**Background**

Integrators who equip small metalworking shops need a floor-mounted six-axis industrial robot arm. It loads machine tools and moves heavy parts between them. The integrators fit their own grippers and set the arm on floor plates that are already in place. Shop staff with ordinary tools look after it.

**Goals**

- Carry 30 kg, gripper included, with its centre of mass up to 100 mm beyond the tool mounting face.
- Reach 2.06 m from the upright axis to the tool mounting face.
- Sweep at least 270 degrees about the upright axis.
- With full load, turn at 90 degrees/s or more on the first three axes and 220 degrees/s or more on the last three.
- Return to a taught point within 0.1 mm.
- Hold its pose when power fails, and know its position afterwards without a reference run.

**Constraints**

- Floor: four 18 mm anchor holes on a 350 mm square. The feet stay within a 460 mm square; the cable connection may stand out at the back.
- Tool mounting face: ISO 9409-1-50-4-M6.
- Mass: 350 kg at most.
- Supply: a separate control cabinet, 220 V three-phase, 6.11 kVA. It holds the amplifiers and the stop circuit.
- Environment: dry indoor halls. The body is to meet IP40.
- Volume: 400 a year.
- Cost: a middle-priced product. Cost counts, but not ahead of reach and payload.
- Maker: a machine builder with a general machine shop that buys in its drives. The volume doesn't pay for dies, and the shop can't grind gear teeth.

**Design reasoning**

**1. What the load asks of each axis**

The worst pose is the arm stretched level. I estimate the moving links at 66 kg (upper arm), 42 (elbow), 23 (forearm) and 8 (head). About J2 the load is then (66×0.33 + 42×0.86 + 23×1.42 + 8×1.78 + 30×1.99)×9.81, about 1,610 N m. The last lever includes the 100 mm beyond the tool face.

| Axis | Worst load, N m | Motor through gearing, N m | Drive rated / peak, N m |
|---|---|---|---|
| J1 | 970, to bring about 300 kg m² to full speed in 0.55 s | 1,120 | 980 / 2,450 |
| J2 | 1,610 | 1,670 | 1,600 / 4,000 |
| J3 | 630 | 920 | 784 / 1,960 |
| J4 | 73, with J5 at a right angle | 181 | 180 / 540 |
| J5 | 73 | 90 | 87 / 204 |
| J6 | 29, if the load hangs 100 mm off its axis | 77 | 76 / 178 |

The third column is motor torque times ratio times 0.75, less 2% for a spur stage and 5% for the belt.

**2. A plain serial arm**

The J3 motor could sit at the shoulder and drive through a parallel link. That takes its 9.5 kg off the elbow, but saves only 9.5×9.81×0.765 = 71 N m at J2, and the link limits how far the elbow folds. A balancer would relieve J2 more, at the price of another mechanism to service. I use neither, so J2 works at its rating when stretched, which section 9 leaves open.

The links are 180 mm from J1 to J2, 765 to J3, and 975 along by 130 up to the wrist centre, then 139 to the flange. Stretched, this gives 180 + 765 + 984 + 139 = 2,068 mm.

**3. Turning the base without winding up the cables**

A cable loop outside J1 would sweep round the base and snag. Instead the trunk rises on the axis through a hollow reducer. It twists between clamps 434 mm apart, so 150 degrees means 346 degrees a metre. Acetal guides keep it off the steel tube, and under the tube a rubber boot closes the base round it.

The J1 motor therefore stands beside the axis. A 23-tooth pinion drives a 100-tooth gear around the tube, ahead of the 36.75 reducer. The teeth aren't ground, so each wheel is cut 0.1 mm thin. The 0.2 mm of backlash, divided by 100 mm and by 36.75, moves the flange 0.11 mm at full reach. Behind the reducer it would move it nearly 37 times as far.

The reducer's main bearing takes 2,450 N m of tilt. At rest it carries about 1,990: 1,610 from J2, 300 for 169 kg hung 180 mm forward, and the turret's own overhang. Fast combined moves would raise this to an estimated 2,890. A larger reducer would cure that with a wider, heavier turret. The next hollow size alone weighs over 30 kg more, and its castings would use up the rest of the 40 kg still free. So I keep this one and limit combined moves near full reach. J1 turning alone at 90 degrees/s loads it most with the arm raised about 20 degrees: 1,890 N m from weight, and 137 kg m² (mass × distance out × height) × 1.57² = 340 from the outward pull, about 2,230 in all.

**4. Iron up to the elbow, aluminium beyond it**

Base, turret and upper arm are ductile iron. Elbow, forearm, fork and head are A356 aluminium, because J2 has no torque to spare for mass out there. At the forearm's neck, 43 mm radius outside and 34 inside, about 230 N m gives 230,000/38,000 = 6 MPa at rest.

The upper arm hangs beside the forearm's plane. With the arm level, 103 kg about 160 mm to one side twists it with 160 N m. Its two windows carry the core in casting and give access to reducer bolts and cables, but they cost torsional stiffness.

**5. A wrist that fits between two cheeks**

In line, the J5 motor and its strain wave unit need 118 + 34 = 152 mm; the fork's gap is 119. So the motor lies in the fork and drives by belt under a side cover. The repeated peak is 204/100/0.75 = 2.7 N m, or 142 N on a 38.2 mm pitch diameter. I estimate that a 9 mm belt bears 1.5 N m at speed and a 15 mm belt 2.7, so the belt is 15 mm wide, with no reserve at peak. The belt maker's figures have to confirm this, or the peak must come down.

The other cheek has a hollow trunnion for the J6 cables, which wind in a loose spiral under their own cover. Motor and reducer of J6 lie in line in the head.

**6. Stopping, holding and remembering**

Polyurethane buffers stop J1 at ±155 degrees, J2 at -93 and +73, and J3 at -70.5 and +108, all outside the working ranges. J3's buffers lie in a track inside the joint.

Every motor has a spring brake. At J2 it holds 24×156 = 3,740 N m. Multi-turn encoders keep their count on lithium cells in the base. The connector plate draws out 125 mm with everything plugged in, so cells are changed with the cabinet on and zero isn't lost. For this the cabinet gets a lockable switch, which cuts the amplifiers' 220 V for the motors and the brakes' 24 V but leaves the encoders' 5 V on. The manual has it locked off first, and the plate kept shut until the amplifiers have discharged.

**7. Making 400 a year**

- Castings: sand moulds, with 1.1 degrees of draft on most walls and 2 to 6 mm of stock on most milled faces. Patterns pay at this volume.
- Motor pilots of the two spur stages: bored from the finished reducer seat within 0.08 mm, so that backlash remains.
- Gears: hobbed and case-hardened, with only bores and bearing seats ground.
- Sheet plates and brackets: laser-cut, some then bent or tapped. The head plate is milled.
- Input shaft, cable tubes, J4 ring and tool flange: turned.
- Bought: motors, reducers, bearings, seals, belt, connectors, cable clips and the cable boot, which is dipped on a turned former and so needs no die.

**8. Assembly and service**

1. Bolt the J1 reducer and centre gear into the turret and set both on the base. Push the cable tube in from below, then fit the J1 motor.
2. Fit the J2 reducer, upper arm and J2 motor.
3. Build the elbow with its J3 and J4 drives on the bench and bolt it on through the arm's window.
4. Add forearm and wrist.
5. Lay the two harnesses, which meet at plugs under the J3 cover. Push the boot, which is threaded on the trunk, over the cable tube's foot, and fit the cable bridge with the lower clamp beneath it. Fit the J6 drive, connector plate and floor plate.
6. Grease the cycloidal reducers with their outlets open, then close plugs and covers.
7. Zero J2, J3 and J5 with pins, and J1, J4 and J6 by marks.

**9. Check against the brief**

- Payload, 30 kg: J2 is estimated at 1,610 N m against 1,600 rated. The motor holds it (1,610/156 = 10.3 of 14.3 N m), but the reducer is 10 N m over its rating in this pose. The rating is for the mean load over the reducer's life, and an arm that always worked stretched would still leave (1,600/1,610)^(10/3) = 98% of that life. To be tested, once the mean load is worked out from weighed links.
- Reach, 2.06 m: met, 2,068 mm.
- Sweep, 270 degrees: met, 300.
- Speed: the drives give 102, 103 and 123 degrees/s, then 245, 270 and 337. Near full reach with full load, J1 is held to 70%, about 71 degrees/s, while J2 moves too, and J2 takes 1.6 s to come to speed. That is under the 90 asked for: the buyer has yet to say whether it will do, and if not, J1 needs the larger reducer. Turning alone there at 90 degrees/s, J1 puts 2,230 of the allowed 2,450 N m on its bearing, which is close for estimated masses: to be tested. Lifting the stretched arm at 90 degrees/s, J2 needs 1,610×1.57/0.75 = 3.4 kW from a 3 kW motor, which can give that only for moments: its heating over the hardest cycle is to be worked out, then tested.
- Return within 0.1 mm: to be tested. Backlash shows if a point is approached from both sides. J1's spur gears alone give 0.11 mm and its reducer adds to that, so the control is set to come from the same side every time.
- Holding without power: met by the brakes on all axes: J2 to J6 hold 3,740, 1,550, 330, 150 and 120 N m against 1,610, 630, 73, 73 and 29, and weight doesn't turn J1. J5's brake acts through the belt, so a broken belt releases the head. Holding takes 73/100 = 0.73 of the 2.7 N m that the belt bears, so I add no second brake. The manual has the belt changed every 4,000 hours, or at once if a tooth is cracked, and has the load set down or the head propped before anyone reaches under it. The belt's life is to be tested.
- Position after a power cut: met while the cells last. How long isn't shown: cell capacity and the encoders' standby current have to give the interval for changing them.
- Anchors and feet: met, 350 mm square and 414 mm across. With the arm over a corner, an emergency stop at 4,900 N m of tilt pulls about 4,900/(1.41×0.35) = 9.9 kN on the opposite anchor.
- Tool face: met in size, with four M6 on a 50 mm circle, a 63 mm spigot and a 31.5 mm recess. Their fits aren't in the model yet and must go on the drawing.
- Mass, 350 kg: met, 310 kg.
- Supply, 6.11 kVA: the motors add up to 8.55 kW, so they can't all run at rated power together. The control must cap their joint draw, losses included. To be tested on real cycles.
- IP40: the gasketed rooms are to be tested. The cable tube is open round the trunk, and a 1 mm probe would pass into the base. A soft boot from the tube's foot to the lower clamp, where the trunk stands still, closes that gap: its neck leaves 19.5 - 19 = 0.5 mm beside the trunk at most.
- Cost: not costed. Drives and castings have to be priced before release.

Two more points are open: the upper arm's torsional stiffness is to be tested, and changing J3's buffers means lifting the elbow off. With forearm and wrist that is 73 kg, too much for shop staff with ordinary tools. The buffers must come out from outside, or the buyer be asked to leave this to a fitter with a hoist.

The arm goes out only with the cabinet's switch and the manual's rules for J5's belt, which keep people from harm.

design.py (build123d, millimetres) builds the pieces and their assembly, and ends with product, the parts list, where each made piece names the folder of its shop programs. Its other words: bodies: what moves as one, the first standing still; joins: how the copies of a body hold; joints: a tree, each at 0 in the pose drawn; couples: gears, screws, belts and cables; order: each copy with the way it comes from, and how far; show: about six seconds of the product at work; stands: false if it is held, hung or bolted down; mounted: what a wall, door or bench holds; yearly: how many are made in a year; spec: the ratings, loads, sizes and flows of such a product; drives: what moves each axis; tools: tool points with their payload; unit: two parts of one bought reducer or screw; harnesses: wires and cables with their ends, holds and runs, cut to length; tolerances: datums, sizes and fits that matter, by piece. Part 1 of 5:

FILE: design.py
"""Six-axis industrial robot arm, 30 kg payload, 2.06 m reach."""
import functools
import math
from typing import NamedTuple

from build123d import *

X, Y, Z = "X", "Y", "Z"  # a sketch across X has the coordinates (y, z), across Y (x, z), across Z (x, y)
O = (0, 0)
CUT, KEEP, ASIDE = Mode.SUBTRACT, Mode.INTERSECT, Mode.PRIVATE


def polar(radius, angle, centre=O):
    return (centre[0] + radius * math.cos(math.radians(angle)), centre[1] + radius * math.sin(math.radians(angle)))


def ring(d, count, start=0.0, centre=O):
    return [polar(d / 2, start + 360 * k / count, centre) for k in range(count)]


def grid(u, v, centre=O):
    return [(centre[0] + a * u, centre[1] + b * v) for a, b in ((1, 1), (-1, 1), (-1, -1), (1, -1))]


# ---------------------------------------------------------------- sizes
# Axes. In every link the arm reaches toward -x, and the upper arm lies on the +y side.
J2_FORWARD, J2_HEIGHT, ARM_LENGTH, J4_OFFSET, FOREARM_LENGTH, FLANGE_REACH = 180, 513, 765, 130, 975, 139
POSE = {"J1": -42.5, "J2": -4, "J3": -16.5, "J4": -6, "J5": -6, "J6": 0}
RANGE = {"J1": (-150, 150), "J2": (-90, 70), "J3": (-55, 105), "J4": (-180, 180), "J5": (-115, 115), "J6": (-360, 360)}
J2_AT, J3_AT, J4_AT = (-J2_FORWARD, J2_HEIGHT), (0, ARM_LENGTH), (0, J4_OFFSET)

# Shop sizes
DRAFT = 1.1  # degrees on the cast walls
STOCK, PLAY, SPIGOT_PLAY, GASKET, GASKET_SET = 3, 0.04, 0.1, 1, 0.85
TIGHT, SEAT_K7 = 0.012, {28: 27.99, 30: 29.99, 47: 46.99, 100: 99.99}  # bearing seats: k5 on shafts, K7 in housings
SEAT_G7 = {47: 47.02, 100: 100.03}  # a centre gear's bearing is pressed onto the gear, and slides into its housing with the reducer
PITCH = {3: 0.5, 4: 0.7, 5: 0.8, 6: 1, 8: 1.25, 10: 1.5, 12: 1.75, 16: 2}
CLEARANCE = {3: 3.4, 4: 4.5, 5: 5.5, 6: 6.6, 8: 9, 10: 11, 12: 13.5}
CAP_HEAD = {3: (5.5, 2.5), 4: (7, 3), 5: (8.5, 4), 6: (10, 5), 8: (13, 6), 10: (16, 8), 12: (18, 10)}  # ISO 4762: head, key
BUTTON_HEAD = {5: (9.5, 2.75, 3), 6: (10.5, 3.3, 4)}  # ISO 7380: head, height, key
WASHER = {6: (6.4, 12, 1.6), 8: (8.4, 16, 1.6)}  # ISO 7089, 300 HV: bore, outside, thickness
SMALL_WASHER, SPRING_WASHER = (8.4, 15, 1.6), (12.2, 21.1, 2.5)  # ISO 7092 M8, and DIN 127 B 12 pressed flat
KEY = {14: (5, 2.3), 16: (5, 2.3), 22: (6, 2.8), 35: (10, 3.3)}  # DIN 6885: width, depth in the hub
FACE_RING, FACE_CORD, FACE_GROOVE = {"J1": 110, "J2": 105, "J3": 85, "J4": 70}, 2.5, 1.9  # O-rings on the reducers' output faces
TUBE_CORD, TUBE_GLAND, TUBE_GLAND_LENGTH = 2, 3.2, 2.7  # O-rings under the cable tubes' flanges
MARK_WIDTH, MARK_DEPTH = 2.5, 1  # zero marks
PORT_SEAT = 16  # the spot face under a grease plug
EDGE_BREAK = 0.3  # at 45 degrees on the rims of cut faces and the mouths of open holes, which are drawn square
DOWEL_D, DOWEL_LENGTH, DOWEL_TIGHT, DOWEL_LOOSE, DOWEL_SUNK = 5, 16, 4.97, 5.02, 7.5

# Base
ANCHOR_PITCH, DOWEL_PITCH, FOOT_CENTRE, FOOT_R, FOOT_TOP, FOOT_INNER = 350, 290, 157, 50, 30, 128
WEB_BOTTOM, WEB_TOP, WEB_R, BASE_PARTING, BASE_TOP = 8, 24, 580, 12, 198
BASE_CEILING = 173
TUNNEL_END, TUNNEL_HALF, TUNNEL_TOP, STOP_LEDGE, STOP_TOP = 241, 100, 160, 239, 250
TUNNEL_AT = (0, (BASE_PARTING + TUNNEL_TOP) / 2)
STOP_APEX, STOP_END = 148, (208, 70)  # the flanks of the V that stops J1
PLATE_THICK, SOCKET_AT, HOOD_END, GLAND_PITCH = 6, (0, 82), 338, 76
PLATE_IN = TUNNEL_END + GASKET_SET
PLATE_OUT = PLATE_IN + PLATE_THICK
PLATE_SCREWS = [*grid(89, 64, TUNNEL_AT), (0, TUNNEL_AT[1] + 64), (0, TUNNEL_AT[1] - 64)]
SOCKET_SCREWS = grid(74, 35, SOCKET_AT)  # size 48B bulkhead housing: 148 x 70
SHELF_Y, SHELF_THICK, SHELF_END, SHELF_HALF = 76, 1.5, 125, 38
SHELF_SCREWS = [(67, SOCKET_AT[1] + s * 18) for s in (1, -1)]
EARTH_AT, BASE_EARTH_AT, ARM_EARTH_AT, EARTH_LUG = (-70, SOCKET_AT[1]), (72, 62), (6, 240), 0.8
BOARD_SIZE, BOARD_THICK, BOARD_AT, BOARD_HOLES, STANDOFF = (92, 76), 1.6, (174, SOCKET_AT[1]), (41, 32), 8
CELLS, HOLDER_PEGS, HOLDER_PEG_D = [(-18, v) for v in (19, 0, -19)], [(2.75, 6), (49.23, -6)], 2.64  # Keystone 2460 AA holders
SADDLE_SCREWS, SADDLE_EYE = [(0, 20), (0, -20)], 13.5  # the clamps at both ends of the trunk's twisting length
POSTS, POST_LENGTH, BRIDGE_LEG, BRIDGE_WALL, BRIDGE_HALF, BRIDGE_DROP = [(-38, 88), (-38, -88)], 70, 40, 5, 98, 30
SCREEN_THICK, SCREEN_END, SCREEN_BOTTOM, SCREEN_TOP, SCREEN_FOOT, SCREEN_FOOT_WIDTH = 3, 168, 68, 139, -38, 14
SCREEN_SCREWS, SCREEN_CLIP_AT = [(y, SCREEN_TOP - SCREEN_FOOT_WIDTH / 2) for y in (-16, -31)], (178, 100)
FLOOR_PLATE_D, FLOOR_PLATE_SEAT, FLOOR_PLATE_THICK, FLOOR_PLATE_SCREWS = 330, 11, 1.5, ring(316, 8, 22.5)
J1_DRAIN_AT, J1_DRAIN_Z = (11, 46), 182

# J1: hollow cycloidal reducer of the 100C class, its case turning with the turret
J1_CASE_D, J1_CASE_BOTTOM, J1_CASE_SEAM, J1_CASE_TOP = 255, 200, 211, 257
J1_PILOT, J1_CARRIER_D, J1_CARRIER_FACE, J1_GEAR_SEAT, J1_CEILING = 210, 170, 193, 288, 309
J1_CASE_BOLTS, J1_CARRIER_BOLTS = ring(233, 14), ring(140, 9, 20)
J1_GEAR_BOLTS, J1_TUBE_SCREWS = ring(112, 6), ring(84, 4, 45)
J1_MODULE, J1_GEAR_TEETH, J1_PINION_TEETH, J1_RATIO = 2, 100, 23, 36.75
J1_TUBE_D, J1_TUBE_BORE = 70, 60
J1_MOTOR_AT = (0, -J1_MODULE * (J1_GEAR_TEETH + J1_PINION_TEETH) / 2)

# Turret
PLATTER_R, PLATTER_TOP, RIM_R, RIM_TOP = 126, 337, 150, 274
J1_FACE_END, J1_MARK_D = -129, 6
J1_PAD_HALF, J1_PAD_BOTTOM, J1_PAD_TOP = 69, 354, 372
DRUM_R, DRUM_FRONT, DRUM_BACK, J2_PAD_FACE, J2_PAD_HALF = 146, -50, 62, -95, 93
WEB_FACE = DRUM_FRONT + 14
RIB_HALF, RIB_TOP, EYE_X, PEG, PEG_Z = 14, 610, -25, 16, 293
PEGS = [(-60, -190), (82, -190), (82, 155)]
BUFFER, BUFFER_THICK = 40, 30
J1_BUFFER_ALONG, J1_BUFFER_Z, J1_OVERRUN, J1_LUG = 32, 221, 5, (-170, -131)
J2_LUG_HALF, J2_BUFFER_R, J2_BUFFER_Y, J2_OVERRUN = 35, 146, 84, 3
RIB_CLAMP_AT, RIB_CLAMP_SEAT, J2_POST_END = (12, 520), RIB_HALF - 2, J2_BUFFER_Y + BUFFER / 2 + 1
TURRET_CLIPS = [((50, 432), RIB_CLAMP_SEAT, 65, 38), (polar(136, -70, J2_AT), DRUM_BACK - 2, 20, 32)]  # screw, seat, the cable's angle, spot face
WEB_HOLE_AT, WEB_HOLE_D = (-178, 338), 38
BRACKET_EYE, BRACKET_SCREWS, BRACKET_THICK = (-28, 378), [(-15, 472), (-37, 465)], 5

# Upper arm
ARM_IN, ARM_PARTING, ARM_OUT, ARM_WALL, ARM_FOOT_R, ARM_HEAD_R = 122, 136, 197, 10, 130, 119
ARM_J2_FACE, ARM_J3_FACE, ARM_ARCH, ARM_PAD_TOP = 66, 102, 3600, ARM_LENGTH + 128
ARM_HUB_D, ARM_PAD_SIDES = 246, (114, 141)
ARM_J2_FLOOR, ARM_J3_FLOOR, ARM_CLIP_TOP, ARM_DRAIN_Y = 99, 135, 152, 143
ARM_CLIPS = [(46, 222), (56, 574)]
J3_STOP_AT, J3_STOP_HALF, J3_STOP_HIGH = polar(134, 292, J3_AT), (15, 12.5), 24
J2_ZERO_R, J2_ZERO_LUG = 165, (34, 48)
J3_LUG_TURN, J3_LUG_END, J3_ZERO_R, J3_ZERO_PIN = 194, 145, 133, 10
# A steel sector, bolted on the J3 reducer's case and keyed into the elbow's rim, runs in a track of the arm's hub between two long buffers
DOG_TURN, DOG_HALF, DOG_RADII, DOG_HIGH, DOG_KEY_R, DOG_KEY_HIGH, DOG_PLAY = 236.25, 30, (79, 106), 36, 116, 12, 0.1
TRACK_RADII, TRACK_DEPTH, J3_BUFFER_RADII, J3_BUFFER_HALF = (75, 108), 24, (79.5, 107.5), 27
J3_ENDS = (-70.5, 108)  # the lower end lets it fold to -70 for packing
J3_BUFFER_TURNS = [DOG_TURN - end + s * (DOG_HALF + J3_BUFFER_HALF) for end, s in zip(J3_ENDS, (1, -1))]
TRACK_TURN, TRACK_HALF = sum(J3_BUFFER_TURNS) / 2, (J3_BUFFER_TURNS[0] - J3_BUFFER_TURNS[1]) / 2 + J3_BUFFER_HALF
J3_PEG_R, J3_PEG_TURN, J3_PEG_LENGTH = 93, 20, 24  # a dowel through each buffer's heel keeps it at its end of the track
J3_PEGS = [polar(J3_PEG_R, turn + s * J3_PEG_TURN, J3_AT) for turn, s in zip(J3_BUFFER_TURNS, (1, -1))]


class Cycloid(NamedTuple):
    """A solid cycloidal reducer; heights are measured from the face that seats in the housing."""
    seat: float
    outside: float
    pilot: float
    pilot_length: float
    flange: float
    back: float
    carrier: float
    face: float
    case_bolts: list
    case_bolt: int
    carrier_bolts: list
    carrier_bolt: int
    shaft: int
    shaft_from: float
    gear_tip: float
    ratio: float
    grease_r: float


J2_UNIT = Cycloid(20, 238, 202, 16, 28, -44, 170, 56, ring(220, 16, 11.25), 10, ring(135, 12, 15), 12, 35, -105, 29, 156, 42)  # 160N class
J3_UNIT = Cycloid(68, 190, 160, 8, 20, -34, 135, 40, ring(175, 16, 11.25), 8, ring(108, 12, 15), 10, 22, -58, 22, 129, 32)  # 80N class


class Servo(NamedTuple):
    """An AC servo motor with brake and encoder; the shaft points to -z from the flange."""
    frame: int
    flange: float
    length: float
    pilot: float
    pilot_length: float
    circle: float
    bolt: int
    shaft: int
    shoulder: float
    reach: float


SERVO_180 = Servo(180, 20, 276, 114.3, 3.2, 200, 12, 35, 10, 79)
SERVO_130 = Servo(130, 14, 220, 110, 5, 145, 8, 22, 10, 55)
SERVO_80 = Servo(80, 8, 140, 70, 3, 90, 6, 16, 6, 40)
SERVO_60 = Servo(60, 7, 118, 50, 3, 70, 5, 14, 4, 30)

# Elbow
BARREL_R, LOBE_AT, LOBE_R, ELBOW_FRONT, ELBOW_BACK, ELBOW_WALL = 117, (-177, 136), 26, -117, 100, 10
BOX_HALF, BOX_TOP, BOX_FRONT, BOX_BACK, BOX_CORNER, NOSE_R, NOSE_FACE = 95, 270, -232, -32, 24, 93, -267
RAILS, RAIL_TOP, RAIL_HALF = (-160, -88), 282, 62
COVER_DEPTH, COVER_WALL, LID_DEPTH, LID_BOTTOM, EAR = 136, 5, 26, 133, 6
LID_SCREWS = grid(86, 28, (0, 191))
J3_MOTOR_TURN, GLAND_AT, GLAND_HOLE, GLAND_SCREW_PITCH, ELBOW_CLIP_AT = 142.5, (-154, 108), 42, 56, (-52, 83)
GLAND_SCREWS = ring(GLAND_SCREW_PITCH, 2, J3_MOTOR_TURN, GLAND_AT)
COVER_SCREWS = [polar(r, J3_MOTOR_TURN + 90 * k) for k, r in enumerate((229, 106, 106, 106))]

# J4: hollow cycloidal reducer of the 27C class inside the black ring; the edge of its case shows behind the ring
RING_D, RING_BACK, RING_FRONT = 190, -271, -332
J4_PILOT, J4_CARRIER_D, J4_CARRIER_FACE, J4_GEAR_SEAT, J4_FLOOR, J4_MOTOR_FACE = 140, 110, -312, -250, -233, -210
J4_CASE_D, J4_CASE_BOLTS, J4_CARRIER_BOLTS = 182, ring(166, 12, 15), ring(92, 8, 22.5)
J4_GEAR_BOLTS, J4_TUBE_SCREWS, J4_TUBE_D, J4_TUBE_BORE = ring(56, 6), ring(40, 3), 28, 22
J4_MODULE, J4_GEAR_TEETH, J4_PINION_TEETH, J4_RATIO = 1.5, 62, 22, 36.57
J4_GREASE_R = 29
J4_MOTOR_AT = (0, J4_OFFSET + J4_MODULE * (J4_GEAR_TEETH + J4_PINION_TEETH) / 2)

# Forearm and wrist, from the wrist centre
TUBE_ROOT, TUBE_TIP, ROOT_FLANGE, TIP_FLANGE, NECK_R = FOREARM_LENGTH + RING_FRONT, 280, 14, 17, 62
ROOT_PILOT, TIP_PILOT, ROOT_BORE, ROOT_DOWEL, TIP_DOWEL = 132, 80, 116, (-84, 0), (52, 0)
ROOT_BOLTS, TIP_BOLTS = ring(168, 6, 30), ring(104, 6, 30)
NECK_SEAT, NECK_POCKET_R, NECK_CUTTER = TUBE_TIP + TIP_FLANGE, 43.5, 6
CHEEK_R, HEEL_R, HEEL_X, FORK_HALF, GAP_HALF, WRIST_COVER_DEPTH, FORK_PAD_TOP = 87, 69, 190, 100, 59.5, 17, 84
WRIST_COVER_SCREWS = [(-80, 0), polar(80, 86), polar(62, 90, (HEEL_X, 0)), (HEEL_X + 62, 0), polar(62, -90, (HEEL_X, 0)), polar(80, -86)]
BELT_FLOOR, CABLE_FLOOR, CAP_PILOT, CAP_SCREWS, FORK_CLIP_AT = -80, 78, 114, ring(127, 8, 22.5), (108, -16)
BELT_LENGTH, BELT_PITCH, BELT_WIDTH, PULLEY_TEETH = 450, 5, 15, 24  # HTD 450-5M-15
PULLEY_D = PULLEY_TEETH * BELT_PITCH / math.pi - 1.14
J5_MOTOR_AT = ((BELT_LENGTH - PULLEY_TEETH * BELT_PITCH) / 2, 0)
SLIDE_SCREWS, SLIDE_THICK, PULLEY_SEAT, J5_SHAFT_END = grid(24, 41), 5, 12, 26
J5_MOTOR_FACE = BELT_FLOOR - J5_SHAFT_END + SERVO_60.reach
HEAD_R, HEAD_HALF, HEAD_HIGH, HEAD_FACE, HEAD_PLATE = 87, 56, 90, -68, 14
HEAD_SCREWS = grid(50, 72)
HEAD_DOWELS, HEAD_ROOM_WALL = [(20, 76), (-10, -76)], -32.5
WAVE_D, WAVE_RING, WAVE_LENGTH, WAVE_BORE, J5_RATIO, J6_RATIO = 110, 22, 34, 64, 100, 80  # size 25 strain wave units
WAVE_SEALS, WAVE_CAM = (88, 65), 29.8  # bores of the O-rings in their two faces, and the generator's length
WAVE_OUTER_BOLTS, WAVE_INNER_BOLTS = ring(102, 12, 15), ring(77, 16, 11.25)
TRUNNION_D, TRUNNION_BORE, TRUNNION_SEAT, TRUNNION_SCREWS, PIVOT_BEARING_Y = 80, 56, 53, ring(68, 6), 62
TRUNNION_CLIP_TURN, J5_ZERO_AT = 210, (48, 48)
TRUNNION_CLIP_AT = polar(34, TRUNNION_CLIP_TURN)
TOOL_SPIGOT, TOOL_RECESS, TOOL_CIRCLE = 63, 31.5, 50  # ISO 9409-1-50-4-M6


# ---------------------------------------------------------------- sketches and features
def point(axis, at, h):
    return Vector({X: (h, *at), Y: (at[0], h, at[1]), Z: (*at, h)}[axis])


def across(axis, h):
    return {X: Plane.YZ.offset(h), Y: Plane.XZ.offset(-h), Z: Plane.XY.offset(h)}[axis]


def outline(*corners):
    """A polygon; a third number rounds that corner."""
    edges, ends = [], []
    for before, corner, after in zip(corners[-1:] + corners[:-1], corners, corners[1:] + corners[:1]):
        p = Vector(corner[:2])
        a, b = ((Vector(q[:2]) - p).normalized() for q in (before, after))
        r, half = corner[2] if len(corner) > 2 else 0, math.radians(a.get_angle(b)) / 2
        ends.append([p + way * (r / math.tan(half)) for way in (a, b)])
        if r:
            edges.append(Edge.make_three_point_arc(ends[-1][0], p + (a + b).normalized() * (r / math.sin(half) - r), ends[-1][1]))
    edges += [Edge.make_line(a[1], b[0]) for a, b in zip(ends, ends[1:] + ends[:1]) if (a[1] - b[0]).length > 1e-6]
    return upward(Face(Wire(edges)))


def upward(face):
    return face if face.normal_at().Z > 0 else -face


def block(u0, u1, v0, v1, r=0):
    return outline((u0, v0, r), (u1, v0, r), (u1, v1, r), (u0, v1, r))


def square(half_u, half_v, at=O, r=0):
    return block(at[0] - half_u, at[0] + half_u, at[1] - half_v, at[1] + half_v, r)


def disc(d, at=O):
    return Pos(*at) * Face(Wire.make_circle(d / 2))


def wrap(*circles):
    """The outline of a band laid anticlockwise round circles (u, v, r); a negative r is a hollow of the outline."""
    spans = []
    for a, b in zip(circles, circles[1:] + circles[:1]):
        angle = math.degrees(math.atan2(b[1] - a[1], b[0] - a[0]) - math.acos((a[2] - b[2]) / math.dist(a[:2], b[:2])))
        spans.append((angle, polar(a[2], angle, a), polar(b[2], angle, b)))
    edges = []
    for circle, (came, _, start), (goes, end, onward) in zip(circles, spans[-1:] + spans[:-1], spans):
        sweep = (goes - came) % 360 if circle[2] > 0 else -((came - goes) % 360)
        edges += [Edge.make_three_point_arc(start, polar(circle[2], came + sweep / 2, circle), end), Edge.make_line(end, onward)]
    return upward(Face(Wire(edges)))


def slot(a, b, width):
    return wrap((*a, width / 2), (*b, width / 2))


def sector(radii, half, inset=0.0, r=0):
    """Part of a ring, half degrees each way from +u, with all four sides set in and its corners rounded."""
    arcs = []
    for radius in (radii[0] + inset, radii[1] - inset):
        angle = half - math.degrees(math.asin(inset / radius))
        arcs.append(Edge.make_three_point_arc(*(polar(radius, a) for a in (-angle, 0, angle))))
    face = upward(Face(Wire([*arcs, *(Edge.make_line(arcs[0] @ t, arcs[1] @ t) for t in (0, 1))])))
    return face.fillet_2d(r, face.vertices()) if r else face


def hexagon(flats):
    return outline(*ring(flats / math.cos(math.pi / 6), 6))


def keyed(d):
    return disc(d) + block(0, d / 2 + KEY[d][1], -KEY[d][0] / 2, KEY[d][0] / 2)


def teeth(module, count, backlash):
    """An involute spur wheel of 20 degrees, with a tooth on +u."""
    pitch = module * count / 2
    base, root, tip = pitch * math.cos(math.radians(20)), pitch - 1.25 * module, pitch + module
    unwound = lambda r: math.tan(math.acos(base / r)) - math.acos(base / r)
    half = lambda r: math.degrees((math.pi * module / 2 - backlash) / (2 * pitch) + unwound(pitch) - unwound(max(r, base)))
    foot, edges = max(base, root), []
    for k in range(count):
        mid = 360 * k / count
        for s in (-1, 1):
            edges.append(Edge.make_three_point_arc(*(polar(r, mid + s * half(r)) for r in (foot, (foot + tip) / 2, tip))))
            if foot > root:
                edges.append(Edge.make_line(*(polar(r, mid + s * half(r)) for r in (root, foot))))
        edges.append(Edge.make_three_point_arc(*(polar(tip, mid + s * half(tip)) for s in (-1, 0, 1))))
        edges.append(Edge.make_line(polar(root, mid + half(root)), polar(root, mid + 360 / count - half(root))))
    return upward(Face(Wire(edges)))


def feature(solids, mode):
    if mode != ASIDE:
        add(solids, mode=mode)
    return solids[0]


def pad(sketches, axis, start, end, draft=0.0, mode=Mode.ADD, edge=0.0):
    """Extrudes sketches along the axis; draft narrows them toward the end, and edge rounds the end's rim."""
    frame, rise, solids = across(axis, start), Vector(0, 0, abs(end - start)), []
    for sketch in sketches if isinstance(sketches, list) else [sketches]:
        for face in sketch.faces():
            solid = Solid.extrude_taper(upward(face), rise, draft) if draft else Solid.extrude(face, rise)
            if edge:
                solid = solid.fillet(edge, max(solid.faces(), key=lambda f: abs(f.center().Z)).edges())
            solids.append(frame.location * (solid if frame.z_dir.dot(point(axis, O, end - start)) * solid.center().Z > 0 else solid.mirror(Plane.XY)))
    return feature(solids, mode)


def parted(sketch, axis, low, parting, high, mode=Mode.ADD, edge=0.0):
    """Extrudes a sketch both ways from a mould's parting, with draft."""
    return feature([pad(sketch, axis, parting, low, DRAFT, ASIDE, edge) + pad(sketch, axis, parting, high, DRAFT, ASIDE, edge)], mode)


def spin(profile, axis=Z, at=O, mode=Mode.ADD):
    """Revolves a profile of (radius, height, corner radius)."""
    plane = Plane(point(axis, at, 0), x_dir={X: (0, 0, -1), Y: (0, 0, -1), Z: (1, 0, 0)}[axis], z_dir={X: (0, -1, 0), Y: (1, 0, 0), Z: (0, -1, 0)}[axis])
    return feature([Solid.revolve(plane * outline(*profile), 360, Axis(plane.origin, point(axis, O, 1)))], mode)


def rods(d, points, axis, start, end, mode=Mode.ADD):
    return pad([disc(d, p) for p in points], axis, start, end, mode=mode)


class Cut(NamedTuple):
    """One machined feature. The tool comes along the axis, meets the work at top and stops at floor."""
    kind: str
    name: str
    axis: str
    at: object
    d: float
    top: float
    floor: float
    core: float = 0
    pitch: float = 0

    @property
    def out(self):
        return 1 if self.top > self.floor else -1


def facing(name, axis, paths, floor, out, cutter=50):
    """A flat face: all that a cutter covers on and inside these outlines."""
    return Cut("face", name, axis, paths, cutter, floor + out * 2.5 * STOCK, floor)


def recess(name, axis, at, d, top, floor, core=0):
    return Cut("recess", name, axis, [at], d, top, floor, core)


def seat(name, axis, at, d, top, floor, core=0):
    """A bore for a fit, with a lead-in."""
    return Cut("seat", name, axis, [at], d, top, floor, core)


def bored(name, axis, at, d, top, floor, core=0):
    return Cut("bore", name, axis, [at], d, top, floor, core)


def mouth(name, axis, at, d, face, out):
    return Cut("mouth", name, axis, [at], d, face, face - out * LEAD_IN)


def spigot(name, axis, d, top, floor, outside):
    return Cut("spigot", name, axis, [O], d - SPIGOT_PLAY, top, floor, outside)


def spot(name, axis, at, d, top, floor):
    return Cut("spot", name, axis, at, d, top, floor)


def drilled(name, axis, at, d, top, floor):
    return Cut("drill", name, axis, at, d, top, floor)


def reamed(name, axis, at, d, top, floor):
    return Cut("ream", name, axis, at, d, top, floor)


def tapped(name, axis, at, d, top, floor, pitch=0):
    return Cut("tap", name, axis, at, d, top, floor, pitch=pitch or PITCH[d])


def groove(name, axis, path, cutter, top, floor):
    """What a cutter takes out round an outline, or between two points."""
    return Cut("contour", name, axis, [path], cutter, top, floor, 1)


def zero_mark(joint, axis, start, end, face, out):
    return groove(joint + " zero mark", axis, [start, end], MARK_WIDTH, face + out, face - out * MARK_DEPTH)


def face_ring_recess(joint, axis, at, face, out, core=0):
    return recess(joint + " face O-ring recess", axis, at, FACE_RING[joint] + 2 * FACE_CORD + 0.2, face, face - out * FACE_GROOVE, core)


def grease_port(name, axis, at, skin, face, room):
    out = math.copysign(1, face - room)
    return [spot(name, axis, [at], PORT_SEAT, skin, face), drilled(name, axis, [at], 9, face, room), tapped(name, axis, [at], 10, face, face - out * 11, 1)]


LEAD_IN, MOTOR_CORD, MOTOR_GROOVE = 0.6, 1.5, 1.2


def motor_ring_bore(servo):
    return round(servo.pilot) + 2


def motor_groove(axis, at, servo, face, out):
    return recess("motor O-ring recess", axis, at, motor_ring_bore(servo) + 2 * MOTOR_CORD + 0.2, face, face - out * MOTOR_GROOVE, servo.pilot - 1)


def machine(cuts):
    """Takes the machined features out of the piece in hand."""
    for c in cuts:
        r, top = c.d / 2, c.top
        if c.kind == "face":
            pad([upward(Face(p.outer_wire().offset_2d(r))) for p in c.at], c.axis, c.floor, top, mode=CUT)
            continue
        if c.kind == "contour":
            pad([slot(*p, c.d) if isinstance(p, list) else upward(Face(p.outer_wire().offset_2d(r))) for p in c.at], c.axis, c.floor, top, mode=CUT)
            continue
        profile = [(0, top), (r, top), (r, c.floor), (0, c.floor)]
        if c.kind == "seat":
            profile[1:2] = [(r + LEAD_IN, top), (r, top - c.out * LEAD_IN)]
        if c.kind == "mouth":
            profile[1] = (r + LEAD_IN, top)
        if c.kind == "spigot":
            profile = [(r - LEAD_IN, top), (c.core / 2, top), (c.core / 2, c.floor), (r, c.floor), (r, top - c.out * LEAD_IN)]
        if c.kind == "drill":
            profile[-1] = (0, c.floor - c.out * 0.6 * r)
        if c.kind in ("tap", "ream"):
            bit, end = pilot_hole(c)
            profile[-1:] = [(bit / 2, c.floor), (bit / 2, end), (0, end - c.out * 0.3 * bit)]
        add([spin(profile, c.axis, p, ASIDE) for p in c.at], mode=CUT)


def pilot_hole(c):
    """The drill that goes before a tap or reamer, and where its full diameter ends."""
    return (c.d - c.pitch, c.floor - c.out * 2 * c.pitch) if c.kind == "tap" else (c.d - 0.25, c.floor - c.out)


def motor_bolts(servo, at=O, turn=0.0):
    return ring(servo.circle, 4, 45 + turn, at)


def moved(points, by):
    return [(p[0] + by[0], p[1] + by[1]) for p in points]


def swung(points, angle):
    return [polar(math.hypot(u, v), math.degrees(math.atan2(v, u)) + angle) for u, v in points]


def creases(part, where=lambda p: True, side=-1):
    """The sharp inside corners of a body, or with side = 1 its sharp outside edges."""
    body, found = part.part, []
    sides = {}
    for face in body.faces():
        for edge in face.edges():
            sides.setdefault(edge, []).append((face, edge))
    for (a, edge), (b, _) in (pair for pair in sides.values() if len(pair) == 2):
        p = edge @ 0.5
        if where(p) and side * a.normal_at(p).cross(b.normal_at(p)).dot(edge % 0.5) > 0.1:
            found.append(edge)
    return found


# ---------------------------------------------------------------- base
def foot_outline():
    far = FOOT_CENTRE + math.sqrt((WEB_R + FOOT_R + 0.1) ** 2 - FOOT_CENTRE ** 2)
    return wrap(*(c for foot, web in zip(grid(FOOT_CENTRE, FOOT_CENTRE), ring(2 * far, 4, 90)) for c in ((*foot, FOOT_R), (*web, -WEB_R))))


@functools.cache
def base_skin():
    with BuildPart() as part:
        spin([(0, BASE_PARTING), (181, BASE_PARTING), (180, 42, 40), (131, 112, 150), (128, 183, 3), (123, 184), (122, BASE_TOP + STOCK), (0, BASE_TOP + STOCK)])
        tunnel = pad(block(0, TUNNEL_END + 5, -TUNNEL_HALF - 2, TUNNEL_HALF + 2), Z, BASE_PARTING, TUNNEL_TOP, DRAFT, ASIDE)
        add(tunnel.fillet(8, tunnel.edges().filter_by(Axis.X).group_by(Axis.Z)[-1]))
        fillet(creases(part, lambda p: p.Z < 170), 6)
        pad(outline((STOP_APEX, 0, 24), (STOP_END[0], -STOP_END[1], 4), (220, -58, 4), (172, 0, 8), (220, 58, 4), (*STOP_END, 4)), Z, TUNNEL_TOP - 2, STOP_LEDGE, DRAFT, edge=2)  # J1 stop
        pad(outline((155, 0, 19), (207, -60, 3), (213, -54.5, 3), (166, 0, 13), (213, 54.5, 3), (207, 60, 3)), Z, STOP_LEDGE - 1, STOP_TOP, DRAFT, edge=2)  # its crest
        fillet(creases(part, lambda p: abs(p.Z - TUNNEL_TOP) < 0.1), 7)
        pad(block(110, 170, -9, 9), Z, TUNNEL_TOP - 2, 180, 3, edge=5)
        plate = parted(foot_outline(), Z, -STOCK, BASE_PARTING, FOOT_TOP + STOCK, ASIDE)
        feet = [pad(square(70, 70, p, 22), Z, z0, z1, 5, ASIDE) for p in grid(FOOT_INNER + 70, FOOT_INNER + 70) for z0, z1 in ((WEB_TOP, 40), (WEB_BOTTOM, -10))]
        add(plate & (pad(square(300, 300), Z, WEB_BOTTOM, WEB_TOP, mode=ASIDE) + feet))
        fillet(creases(part, lambda p: min(abs(p.X), abs(p.Y)) > FOOT_INNER - 1), 4)
        fillet(creases(part, lambda p: abs(p.Z - WEB_TOP) < 0.1), 5)  # bell and tunnel on the web
        fillet(creases(part, lambda p: abs(p.Y) < 10 and p.X > 125 and TUNNEL_TOP - 1 < p.Z < 182), 3)
    return part.part


@functools.cache
def base_room():
    with BuildPart() as part:
        spin([(0, 0), (150, 0), (150, 26), (166, 26, 4), (166, 40, 12), (119, 108, 150), (115, BASE_CEILING - 2, 6), (32, BASE_CEILING - 2), (32, BASE_TOP + 6), (0, BASE_TOP + 6)])
        pad(square(89, 63, TUNNEL_AT, 12), X, 60, TUNNEL_END - 18, edge=5)
        pad(square(80, 55, TUNNEL_AT, 12), X, 200, TUNNEL_END + 8)
    return part.part


FOOT_PATHS = [square(22, 22, p) for p in grid(173, 173)]
BASE_PORTS = [(Y, (J1_DRAIN_AT[0], J1_DRAIN_Z), 130, 121, J1_DRAIN_AT[1] - 5)]
BASE_CUTS = [
    facing("soles", Z, [square(half, half, p) for half in (42, 20) for p in grid(167, 167)], 0, -1),
    recess("ceiling", Z, O, 212, BASE_CEILING - 5, BASE_CEILING, 62),
    seat("cable tube O-ring seat", Z, O, J1_TUBE_D + TUBE_GLAND, BASE_CEILING, BASE_CEILING + TUBE_GLAND_LENGTH, 62),
    recess("floor plate seat", Z, O, FLOOR_PLATE_D + 2, WEB_BOTTOM - 1, FLOOR_PLATE_SEAT, 296),
    tapped("floor plate screws", Z, FLOOR_PLATE_SCREWS, 5, FLOOR_PLATE_SEAT, FLOOR_PLATE_SEAT + 10),
    drilled("anchor holes", Z, grid(ANCHOR_PITCH / 2, ANCHOR_PITCH / 2), 18, 0, FOOT_TOP + STOCK + 1),
    reamed("dowel holes", Z, grid(DOWEL_PITCH / 2, DOWEL_PITCH / 2), 10, 0, FOOT_TOP + STOCK),
    tapped("cable tube screws", Z, J1_TUBE_SCREWS, 5, BASE_CEILING, BASE_CEILING + 10),
    tapped("cable posts", Z, POSTS, 6, BASE_CEILING, BASE_CEILING + 12),
    tapped("earth screw", Z, [BASE_EARTH_AT], 4, BASE_CEILING, BASE_CEILING + 8),
    facing("top", Z, [disc(210)], BASE_TOP, 1),
    facing("foot pads", Z, FOOT_PATHS, FOOT_TOP, 1),
    seat("J1 carrier seat", Z, O, J1_CARRIER_D, BASE_TOP, J1_CARRIER_FACE, 62),
    face_ring_recess("J1", Z, O, J1_CARRIER_FACE, 1, 62),
    seat("cable tube seat", Z, O, J1_TUBE_D, J1_CARRIER_FACE - FACE_GROOVE, BASE_CEILING - 1, 62),
    drilled("J1 grease drain", Z, [J1_DRAIN_AT], 7, J1_CARRIER_FACE - FACE_GROOVE, J1_DRAIN_Z),
    zero_mark("J1", Z, (157, 0), (174, 0), STOP_TOP, 1),
    drilled("J1 carrier bolts", Z, J1_CARRIER_BOLTS, CLEARANCE[12], J1_CARRIER_FACE, BASE_CEILING - 1),
    facing("connector face", X, [square(88, 62, TUNNEL_AT)], TUNNEL_END, 1),
    tapped("connector plate screws", X, PLATE_SCREWS, 6, TUNNEL_END, TUNNEL_END - 13),
    *grease_port("grease drain", *BASE_PORTS[0]),
]


def make_base():
    with BuildPart() as part:
        add(base_skin())
        add(base_room(), mode=CUT)
        machine(BASE_CUTS)
    return part.part


# ---------------------------------------------------------------- turret
J2_STOPS = [(RANGE["J2"][1] + J2_OVERRUN, 1), (RANGE["J2"][0] - J2_OVERRUN, -1)]  # arm angle, side of its lug


def at_j2_stop(angle, sketch):
    return Pos(*J2_AT) * Rot(0, 0, -angle) * sketch


STOP_FLANK = math.degrees(math.atan2(STOP_END[1], STOP_END[0] - STOP_APEX))
FLANK_LEAN = (J1_BUFFER_Z - TUNNEL_TOP) * math.tan(math.radians(DRAFT))
J1_BUFFER_PLACES = [Rot(0, 0, s * (RANGE["J1"][1] + J1_OVERRUN)) * Pos(STOP_APEX, 0, J1_BUFFER_Z) * Rot(0, 0, s * STOP_FLANK)
                    * Pos(J1_BUFFER_ALONG, s * (BUFFER_THICK - FLANK_LEAN), 0) * Rot(90 * s, 0, 0) for s in (1, -1)]


def j1_stop_lug():
    """A wedge, so that each buffer lands flat on its flank of the base's V."""
    corners = [tuple((place * Pos(s * u, 0, 0)).position)[:2] for place, s in zip(J1_BUFFER_PLACES, (1, -1)) for u in (-BUFFER, BUFFER)]
    lug = parted(block(*J1_LUG, J1_BUFFER_Z - BUFFER / 2, RIM_TOP, 3), Y, -BUFFER, 0, BUFFER, ASIDE)
    add(lug & pad(outline(*corners), Z, BASE_TOP, PLATTER_TOP, mode=ASIDE))


LEAN = 200 * math.tan(math.radians(DRAFT))


def terrace(sketch, bottom, top, edge):
    """An upright body of the turret, whose level faces slope away from the parting at y = 0."""
    for side in (1, -1):
        half = pad(sketch, Z, bottom - 9, top + 9, mode=ASIDE) & pad(block(-200, 200, bottom - LEAN, top + LEAN), Y, -200 * side, 200 * side, DRAFT, ASIDE)
        half = half.fillet(edge, half.faces().sort_by(Axis.Z)[-1].edges())
        add(half & pad(block(-200, 200, 0, 600), Y, 0, 200 * side, mode=ASIDE))


@functools.cache
def turret_skin():
    underside = J1_CASE_TOP - 6
    with BuildPart() as part:
        parted(wrap((*J2_AT, DRUM_R), (-160, 312, 48), (-80, 284, 20)), Y, DRUM_FRONT, 0, DRUM_BACK, edge=4)
        web = (wrap((*J2_AT, DRUM_R - 12), (-160, 312, 36), (-80, 284, 8)) - disc(2 * DRUM_R, J2_AT)).face()
        web = web.fillet_2d(8, web.vertices().sort_by(Axis.Y)[-2:])
        pad(web, Y, DRUM_FRONT - 1, WEB_FACE, 3, CUT, 3)
        pad(web, Y, DRUM_BACK + 1, 0, 2, CUT, 4)
        spin([(0, DRUM_FRONT - 1), (137, DRUM_FRONT - 1), (134, DRUM_FRONT + 5, 3), (0, DRUM_FRONT + 5)], Y, J2_AT, CUT)
        pad(disc(208, J2_AT), Y, DRUM_FRONT + 8, -66, 3, edge=4)
        pad(square(J2_PAD_HALF, J2_PAD_HALF, J2_AT, 26), Y, DRUM_FRONT + 8, J2_PAD_FACE - STOCK, DRAFT)
        rib = outline((-110, RIB_TOP + 2), (8, RIB_TOP + 2, 18), (124, PLATTER_TOP - 8), (56, PLATTER_TOP - 8), (56, 425, 35), (-110, 425))
        parted(rib, Y, -RIB_HALF, 0, RIB_HALF, edge=4)
        terrace(disc(2 * PLATTER_R), underside + 2, PLATTER_TOP, 4)
        terrace(disc(2 * RIM_R), underside, RIM_TOP, 3)
        add(pad(wrap((0, -80, 46), (*J1_MOTOR_AT, 43)), Z, 240, J1_PAD_BOTTOM + 6, mode=ASIDE) & pad(block(-60, 60, underside + 2, 400), Y, -70, -200, DRAFT, ASIDE))
        wide, back = J1_PAD_HALF + 2, SERVO_130.frame / 2 - 1
        deck = pad(Pos(*J1_MOTOR_AT) * outline((-wide, -J1_PAD_HALF, 14), (wide, -J1_PAD_HALF, 14), (wide, back, 24), (-wide, back, 24)), Z, 300, 400, mode=ASIDE)
        add(deck & pad(block(-J1_PAD_HALF - 2, J1_PAD_HALF + 2, J1_PAD_BOTTOM - 2, J1_PAD_TOP + 5.5), Y, -40, -200, DRAFT, ASIDE))
        for x, end in PEGS:
            pad(square(PEG / 2 + 2, PEG / 2 + 2, (x, PEG_Z), 5), Y, math.copysign(70, end), end, DRAFT)
        j1_stop_lug()
        pad(Pos(*J2_AT) * outline((-28, 135), (28, 135), (0, 192, 11)), Y, *J2_ZERO_LUG, DRAFT)  # J2 zero lug
        for angle, s in J2_STOPS:
            near, far = s * (J2_LUG_HALF + BUFFER_THICK - 1.5), s * (J2_LUG_HALF + BUFFER_THICK + 34)
            pad(at_j2_stop(angle, outline((near, 120, 4), (near, 170, 4), (far, 154, 8), (far, 94, 4))), Y, 0, J2_POST_END + 2 * (s > 0), DRAFT)
        fillet(creases(part, lambda p: p.Z > 400 and p.Y < DRUM_FRONT + 6), 4)  # J2 motor pad
        fillet(creases(part, lambda p: p.Z > 400 and p.X > -210 and p.Y > -RIB_HALF - 1), 5)  # rib and lugs on the drum
        fillet(creases(part, lambda p: abs(p.Z - PLATTER_TOP) < 3 and p.X > 0 and p.Y > -RIB_HALF - 1), 5)  # rib on the platter
        fillet(creases(part, lambda p: abs(p.Z - J1_PAD_BOTTOM) < 3 and p.Y < -60), 4)  # J1 motor deck
        fillet(creases(part, lambda p: abs(p.Z - RIM_TOP) < 4 and p.X > 0 and abs(math.hypot(p.X, p.Y) - PLATTER_R) < 1), 6)  # platter on its rim
        fillet(creases(part, lambda p: abs(p.Z - PEG_Z) < 11 and abs(p.Y) > 80 and min(abs(p.X - x) for x, _ in PEGS) < 11), 4)  # pegs
        fillet(creases(part, lambda p: RIM_TOP - 4 < p.Z < PLATTER_TOP + 3 and abs(p.X) < 50 and p.Y < -30), 3)  # J1 pinion's tower
        pad(wrap((RIB_CLAMP_AT[0] - 1, 420, 17), (RIB_CLAMP_AT[0] + 3, 480, 11)), Y, RIB_HALF + 1, RIB_HALF - 6, 20, CUT, 3)  # the trunk's way
    return part.part


@functools.cache
def turret_rooms():
    with BuildPart() as gears:
        spin([(0, 245), (J1_PILOT / 2 - STOCK, 245), (J1_PILOT / 2 - STOCK, J1_CEILING - STOCK, 4), (35, J1_CEILING - STOCK, 4), (35, 345), (0, 345)])
        spin([(0, 274), (10, 274), (22, 282), (31, 283.5, 3), (31, 385), (0, 385)], Z, J1_MOTOR_AT)  # its floor rises over the case bolts
    with BuildPart() as drum:
        pilot, rim = J2_UNIT.pilot / 2 - STOCK, J2_UNIT.outside / 2 - 1
        spin([(0, -105), (54, -105), (54, -62, 10), (pilot, -30, 10), (pilot, J2_UNIT.seat + STOCK), (rim, J2_UNIT.seat + STOCK, 3), (rim, 70), (0, 70)], Y, J2_AT)
    return gears.part, drum.part


TURRET_PORTS = [(Y, (0, 325), -168, -161, -150), (Y, (-40, 290), 124, 114, 92), (Z, (J2_AT[0], -80), J2_HEIGHT + 95, J2_HEIGHT + 88, J2_HEIGHT + 50)]
TURRET_CUTS = [
    facing("J1 case face", Z, [disc(208), (disc(292) & block(J1_FACE_END + 25, 200, -200, 200)).face()], J1_CASE_TOP, -1),
    seat("J1 pilot and gear room", Z, O, J1_PILOT, J1_CASE_TOP, J1_CEILING - 7, J1_PILOT - 10),
    recess("gear room ceiling", Z, O, J1_PILOT - 1, J1_CEILING - 7, J1_CEILING, 68),
    seat("centre gear bearing seat", Z, O, SEAT_G7[100], J1_CEILING, J1_CEILING + 9, 68),
    seat("lip seal seat", Z, O, 90, J1_CEILING + 9, J1_CEILING + 21, 68),
    bored("cable opening", Z, O, 76, J1_CEILING + 21, PLATTER_TOP + 2, 68),
    tapped("J1 case bolts", Z, J1_CASE_BOLTS, 10, J1_CASE_TOP, J1_CASE_TOP + 17),
    drilled("J1 zero mark", Z, [(RIM_R, 0)], J1_MARK_D, J1_CASE_TOP, RIM_TOP + 1),
    facing("J1 motor pad", Z, [Pos(*J1_MOTOR_AT) * outline((-53, -53), (53, -53), (53, 40.5), (-47.5, 40.5))], J1_PAD_TOP, 1),
    bored("J1 motor pilot", Z, J1_MOTOR_AT, SERVO_130.pilot, J1_PAD_TOP + STOCK, J1_PAD_TOP - 6, 60),
    motor_groove(Z, J1_MOTOR_AT, SERVO_130, J1_PAD_TOP, 1),
    mouth("J1 motor pilot", Z, J1_MOTOR_AT, SERVO_130.pilot, J1_PAD_TOP - MOTOR_GROOVE, 1),
    tapped("J1 motor screws", Z, motor_bolts(SERVO_130, J1_MOTOR_AT), 8, J1_PAD_TOP, J1_PAD_TOP - 23),
    spot("lifting eye seat", Z, [(EYE_X, 0)], 38, RIB_TOP + 3, RIB_TOP),

    tapped("lifting eye", Z, [(EYE_X, 0)], 16, RIB_TOP, RIB_TOP - 31),
    recess("J2 case recess", Y, J2_AT, J2_UNIT.outside + 4, DRUM_BACK + 1, J2_UNIT.seat + 7, J2_UNIT.outside - 4),
    recess("J2 case face", Y, J2_AT, J2_UNIT.outside + 4, J2_UNIT.seat + 7, J2_UNIT.seat, J2_UNIT.pilot - 8),
    seat("J2 pilot", Y, J2_AT, J2_UNIT.pilot, J2_UNIT.seat, 2, J2_UNIT.pilot - 8),
    bored("J2 motor pilot", Y, J2_AT, SERVO_180.pilot, -57, J2_PAD_FACE - STOCK - 1, 106),
    tapped("J2 case bolts", Y, moved(J2_UNIT.case_bolts, J2_AT), 10, J2_UNIT.seat, J2_UNIT.seat - 20),
    tapped("far peg", Y, [(x, PEG_Z) for x, end in PEGS if end > 0], 6, PEGS[2][1], PEGS[2][1] - 12),
    facing("J2 motor pad", Y, [disc(140, J2_AT), square(76, 76, J2_AT)], J2_PAD_FACE, -1),
    motor_groove(Y, J2_AT, SERVO_180, J2_PAD_FACE, -1),
    mouth("J2 motor pilot", Y, J2_AT, SERVO_180.pilot, J2_PAD_FACE + MOTOR_GROOVE, -1),
    tapped("J2 motor screws", Y, motor_bolts(SERVO_180, J2_AT), 12, J2_PAD_FACE, J2_PAD_FACE + 23),
    tapped("near pegs", Y, [(x, PEG_Z) for x, end in PEGS if end < 0], 8, PEGS[0][1], PEGS[0][1] + 14),
    *(c for port in TURRET_PORTS for c in grease_port("grease port", *port)),
    spot("J2 motor cable way", Y, [WEB_HOLE_AT], WEB_HOLE_D, 3, WEB_FACE - 2),
    reamed("J2 zero pin hole", Y, [polar(J2_ZERO_R, 90, J2_AT)], 6, J2_ZERO_LUG[1], J2_ZERO_LUG[0] - 2),
    groove("trunk clamp seat", Y, moved(swung(SADDLE_SCREWS, 90), RIB_CLAMP_AT), 20, RIB_HALF + 6, RIB_CLAMP_SEAT),
    tapped("trunk clamp", Y, moved(swung(SADDLE_SCREWS, 90), RIB_CLAMP_AT), 6, RIB_CLAMP_SEAT, RIB_CLAMP_SEAT - 12),
    *(spot("cable clip seat", Y, [polar(8, turn - 90, at)], d, face + 6, face) for at, face, turn, d in TURRET_CLIPS),
    *(tapped("cable clip", Y, [at], 6, face, face - 12) for at, face, _, _ in TURRET_CLIPS),
    facing("conduit bracket seat", Y, [square(13, 10, (-28, 472))], J2_POST_END, 1),
    tapped("conduit bracket", Y, BRACKET_SCREWS, 6, J2_POST_END, J2_POST_END - 13),
]
J2_BUFFER_PLACES = [Pos(J2_AT[0], J2_BUFFER_Y, J2_HEIGHT) * Rot(0, angle, 0) * Pos(s * (J2_LUG_HALF + BUFFER_THICK), 0, J2_BUFFER_R) * Rot(0, -90 * s, 0) for angle, s in J2_STOPS]
BUFFER_THREAD = tapped("buffers", Z, [O], 6, 0, -14)


def make_turret():
    with BuildPart() as part:
        add(turret_skin())
        add(list(turret_rooms()), mode=CUT)
        machine(TURRET_CUTS)
        with Locations(*J1_BUFFER_PLACES, *J2_BUFFER_PLACES):
            machine([BUFFER_THREAD._replace(top=1)])
    return part.part


# ---------------------------------------------------------------- upper arm
def arm_outline(inset=0):
    circles = [(0, 0, ARM_FOOT_R), (-3864, 330, 4000), (*J3_AT, ARM_HEAD_R), (-451, 505, -400), (-1057, 421, -1000)]
    return wrap(*((u, v, r - inset) for u, v, r in circles))


def arm_crown(part, inset, edge):
    """Trims the outer side to its long arch."""
    pad(disc(2 * (ARM_ARCH - inset), (ARM_OUT - ARM_ARCH, 375)), X, -200, 200, mode=KEEP)
    fillet(max((f for f in part.faces() if f.normal_at().Y > 0.9), key=lambda f: f.area).edges(), edge)


@functools.cache
def arm_skin():
    with BuildPart() as part:
        pad(arm_outline(), Y, ARM_PARTING, ARM_OUT + 5, DRAFT)
        arm_crown(part, 0, 16)
        pad(arm_outline(), Y, ARM_PARTING, ARM_IN, DRAFT, edge=12)
        pad(disc(ARM_HUB_D), Y, ARM_PARTING - 1, ARM_J2_FACE - STOCK, DRAFT)
        pad(disc(2 * BARREL_R + 1, J3_AT), Y, ARM_PARTING - 1, ARM_J3_FACE - STOCK, DRAFT)
        pad(block(-J2_LUG_HALF - 1, J2_LUG_HALF + 1, 100, 176, 8), Y, ARM_IN + 4, ARM_J2_FACE + 2, DRAFT, edge=3)  # J2 stop lug
        fillet(creases(part, lambda p: 125 < p.Z < 200 and p.Y > ARM_IN - 1), 6)
        pad(Pos(*J3_STOP_AT) * Rot(0, 0, -POSE["J3"]) * block(-17, 17, -14, 24, 4), Y, ARM_IN + 4, ARM_J3_FACE - STOCK, 2)  # J3 stop post
        parted(block(-13, 13, ARM_LENGTH + 105, ARM_PAD_TOP + 2, 3), Y, ARM_PAD_SIDES[0], ARM_PARTING, ARM_PAD_SIDES[1])  # J3 zero pad
        parted(Pos(*J3_AT) * Rot(0, 0, J3_LUG_TURN) * block(105, J3_LUG_END, -12, 12, 8), Y, 108, ARM_PARTING, ARM_PAD_SIDES[1])  # J3 zero pin ear
        fillet(creases(part, lambda p: p.Z > ARM_LENGTH / 2), 3)
        fillet(creases(part, lambda p: p.Z < ARM_LENGTH / 2), 5)
    return part.part


ARM_WINDOWS = [[(0, 0, 88), (28, 235, 40)], [(*J3_AT, 74), (38, 560, 38)]]


@functools.cache
def arm_room():
    with BuildPart() as part:
        pad(arm_outline(ARM_WALL + 1), Y, ARM_OUT, ARM_IN + ARM_WALL, edge=6)
        arm_crown(part, ARM_WALL, 8)
        pad(disc(196), Y, ARM_IN + 20, ARM_J2_FLOOR + 2, 2, edge=8)
        pad(disc(250, J3_AT), Y, ARM_IN, ARM_J3_FLOOR + 2, 20, CUT)
        pad([wrap(*w) for w in ARM_WINDOWS], Y, ARM_PARTING + 4, ARM_OUT + 4)
        pad([*(disc(34, p) for p in ARM_CLIPS), disc(24, ARM_EARTH_AT)], Y, ARM_IN, ARM_CLIP_TOP + 2, 8, CUT)
    return part.part


# Each reducer is greased through a port behind its output face, and vents on its motor side.
ARM_PORTS = [(Y, polar(u.grease_r, -90, at), floor + 4, floor, u.seat + u.face) for u, at, floor in ((J2_UNIT, O, ARM_J2_FLOOR), (J3_UNIT, J3_AT, ARM_J3_FLOOR))]
ARM_CUTS = [
    facing("J2 hub face", Y, [disc(204)], ARM_J2_FACE, -1),
    facing("J3 hub face", Y, [disc(150, J3_AT), disc(196, J3_AT), disc(20, J3_STOP_AT)], ARM_J3_FACE, -1),
    seat("J2 carrier seat", Y, O, J2_UNIT.carrier, ARM_J2_FACE, J2_UNIT.seat + J2_UNIT.face),
    seat("J3 carrier seat", Y, J3_AT, J3_UNIT.carrier, ARM_J3_FACE, J3_UNIT.seat + J3_UNIT.face),
    face_ring_recess("J2", Y, O, J2_UNIT.seat + J2_UNIT.face, -1),
    face_ring_recess("J3", Y, J3_AT, J3_UNIT.seat + J3_UNIT.face, -1),
    groove("J3 stop track", Y, Pos(*J3_AT) * Rot(0, 0, TRACK_TURN) * sector(TRACK_RADII, TRACK_HALF, 10), 20, ARM_J3_FACE, ARM_J3_FACE + TRACK_DEPTH),
    reamed("J3 buffer dowels", Y, J3_PEGS, DOWEL_TIGHT, ARM_J3_FACE + TRACK_DEPTH, ARM_J3_FACE + TRACK_DEPTH + 12),
    drilled("J2 carrier bolts", Y, J2_UNIT.carrier_bolts, CLEARANCE[12], J2_UNIT.seat + J2_UNIT.face, ARM_J2_FLOOR + 3),
    drilled("J3 carrier bolts", Y, moved(J3_UNIT.carrier_bolts, J3_AT), CLEARANCE[10], J3_UNIT.seat + J3_UNIT.face, ARM_J3_FLOOR + 3),
    tapped("J3 stop block", Y, [J3_STOP_AT], 10, ARM_J3_FACE, ARM_J3_FACE + 19.5),
    spot("J2 bolt seats", Y, J2_UNIT.carrier_bolts, 22, ARM_J2_FLOOR + 4, ARM_J2_FLOOR),
    spot("J3 bolt seats", Y, moved(J3_UNIT.carrier_bolts, J3_AT), 22, ARM_J3_FLOOR + 4, ARM_J3_FLOOR),
    spot("cable clip seats", Y, ARM_CLIPS, 30, ARM_CLIP_TOP + 4, ARM_CLIP_TOP),
    tapped("cable clips", Y, ARM_CLIPS, 6, ARM_CLIP_TOP, ARM_CLIP_TOP - 12),
    spot("earth seat", Y, [ARM_EARTH_AT], 22, ARM_CLIP_TOP + 4, ARM_CLIP_TOP),
    tapped("earth screw", Y, [ARM_EARTH_AT], 4, ARM_CLIP_TOP, ARM_CLIP_TOP - 8),
    *(c for port in ARM_PORTS for c in grease_port("grease port", *port)),
]
ARM_FIXTURE_SINKS = drilled("sinks for the fixture's screws", Y, J2_UNIT.carrier_bolts[::2], 17, ARM_J2_FACE - STOCK, 83)  # outside the O-ring
J2_PIN_WAY = drilled("way to knock the J2 zero pin out", Y, [(0, J2_ZERO_R)], 5.5, ARM_J2_FACE + 2, ARM_IN + ARM_WALL + 1)
ARM_PIN_HOLES = [reamed("J2 zero pin hole", Y, J2_PIN_WAY.at, 6, ARM_J2_FACE + 2, ARM_J2_FACE + 14), reamed("J3 zero pin hole", Y, [polar(J3_ZERO_R, J3_LUG_TURN, J3_AT)], J3_ZERO_PIN, 108, 142)]
ARM_JIG_CUTS = [tapped("J3 zero gauge", Z, [(0, 128)], 6, ARM_PAD_TOP, ARM_PAD_TOP - 9),
                drilled("drain", Z, [(0, ARM_DRAIN_Y)], 10, -ARM_FOOT_R, ARM_WALL + 4 - ARM_FOOT_R)]


def make_upper_arm():
    with BuildPart() as part:
        add(arm_skin())
        add(arm_room(), mode=CUT)
        pad(block(-20, 20, 100, 150), Z, ARM_PAD_TOP, ARM_PAD_TOP + STOCK, mode=CUT)
        machine([*ARM_CUTS, ARM_FIXTURE_SINKS, J2_PIN_WAY, *ARM_PIN_HOLES, *ARM_JIG_CUTS])
    return part.part


# ---------------------------------------------------------------- elbow
def lobe(inset=0.0):
    return wrap((0, 0, BARREL_R - inset), (*LOBE_AT, LOBE_R - inset))
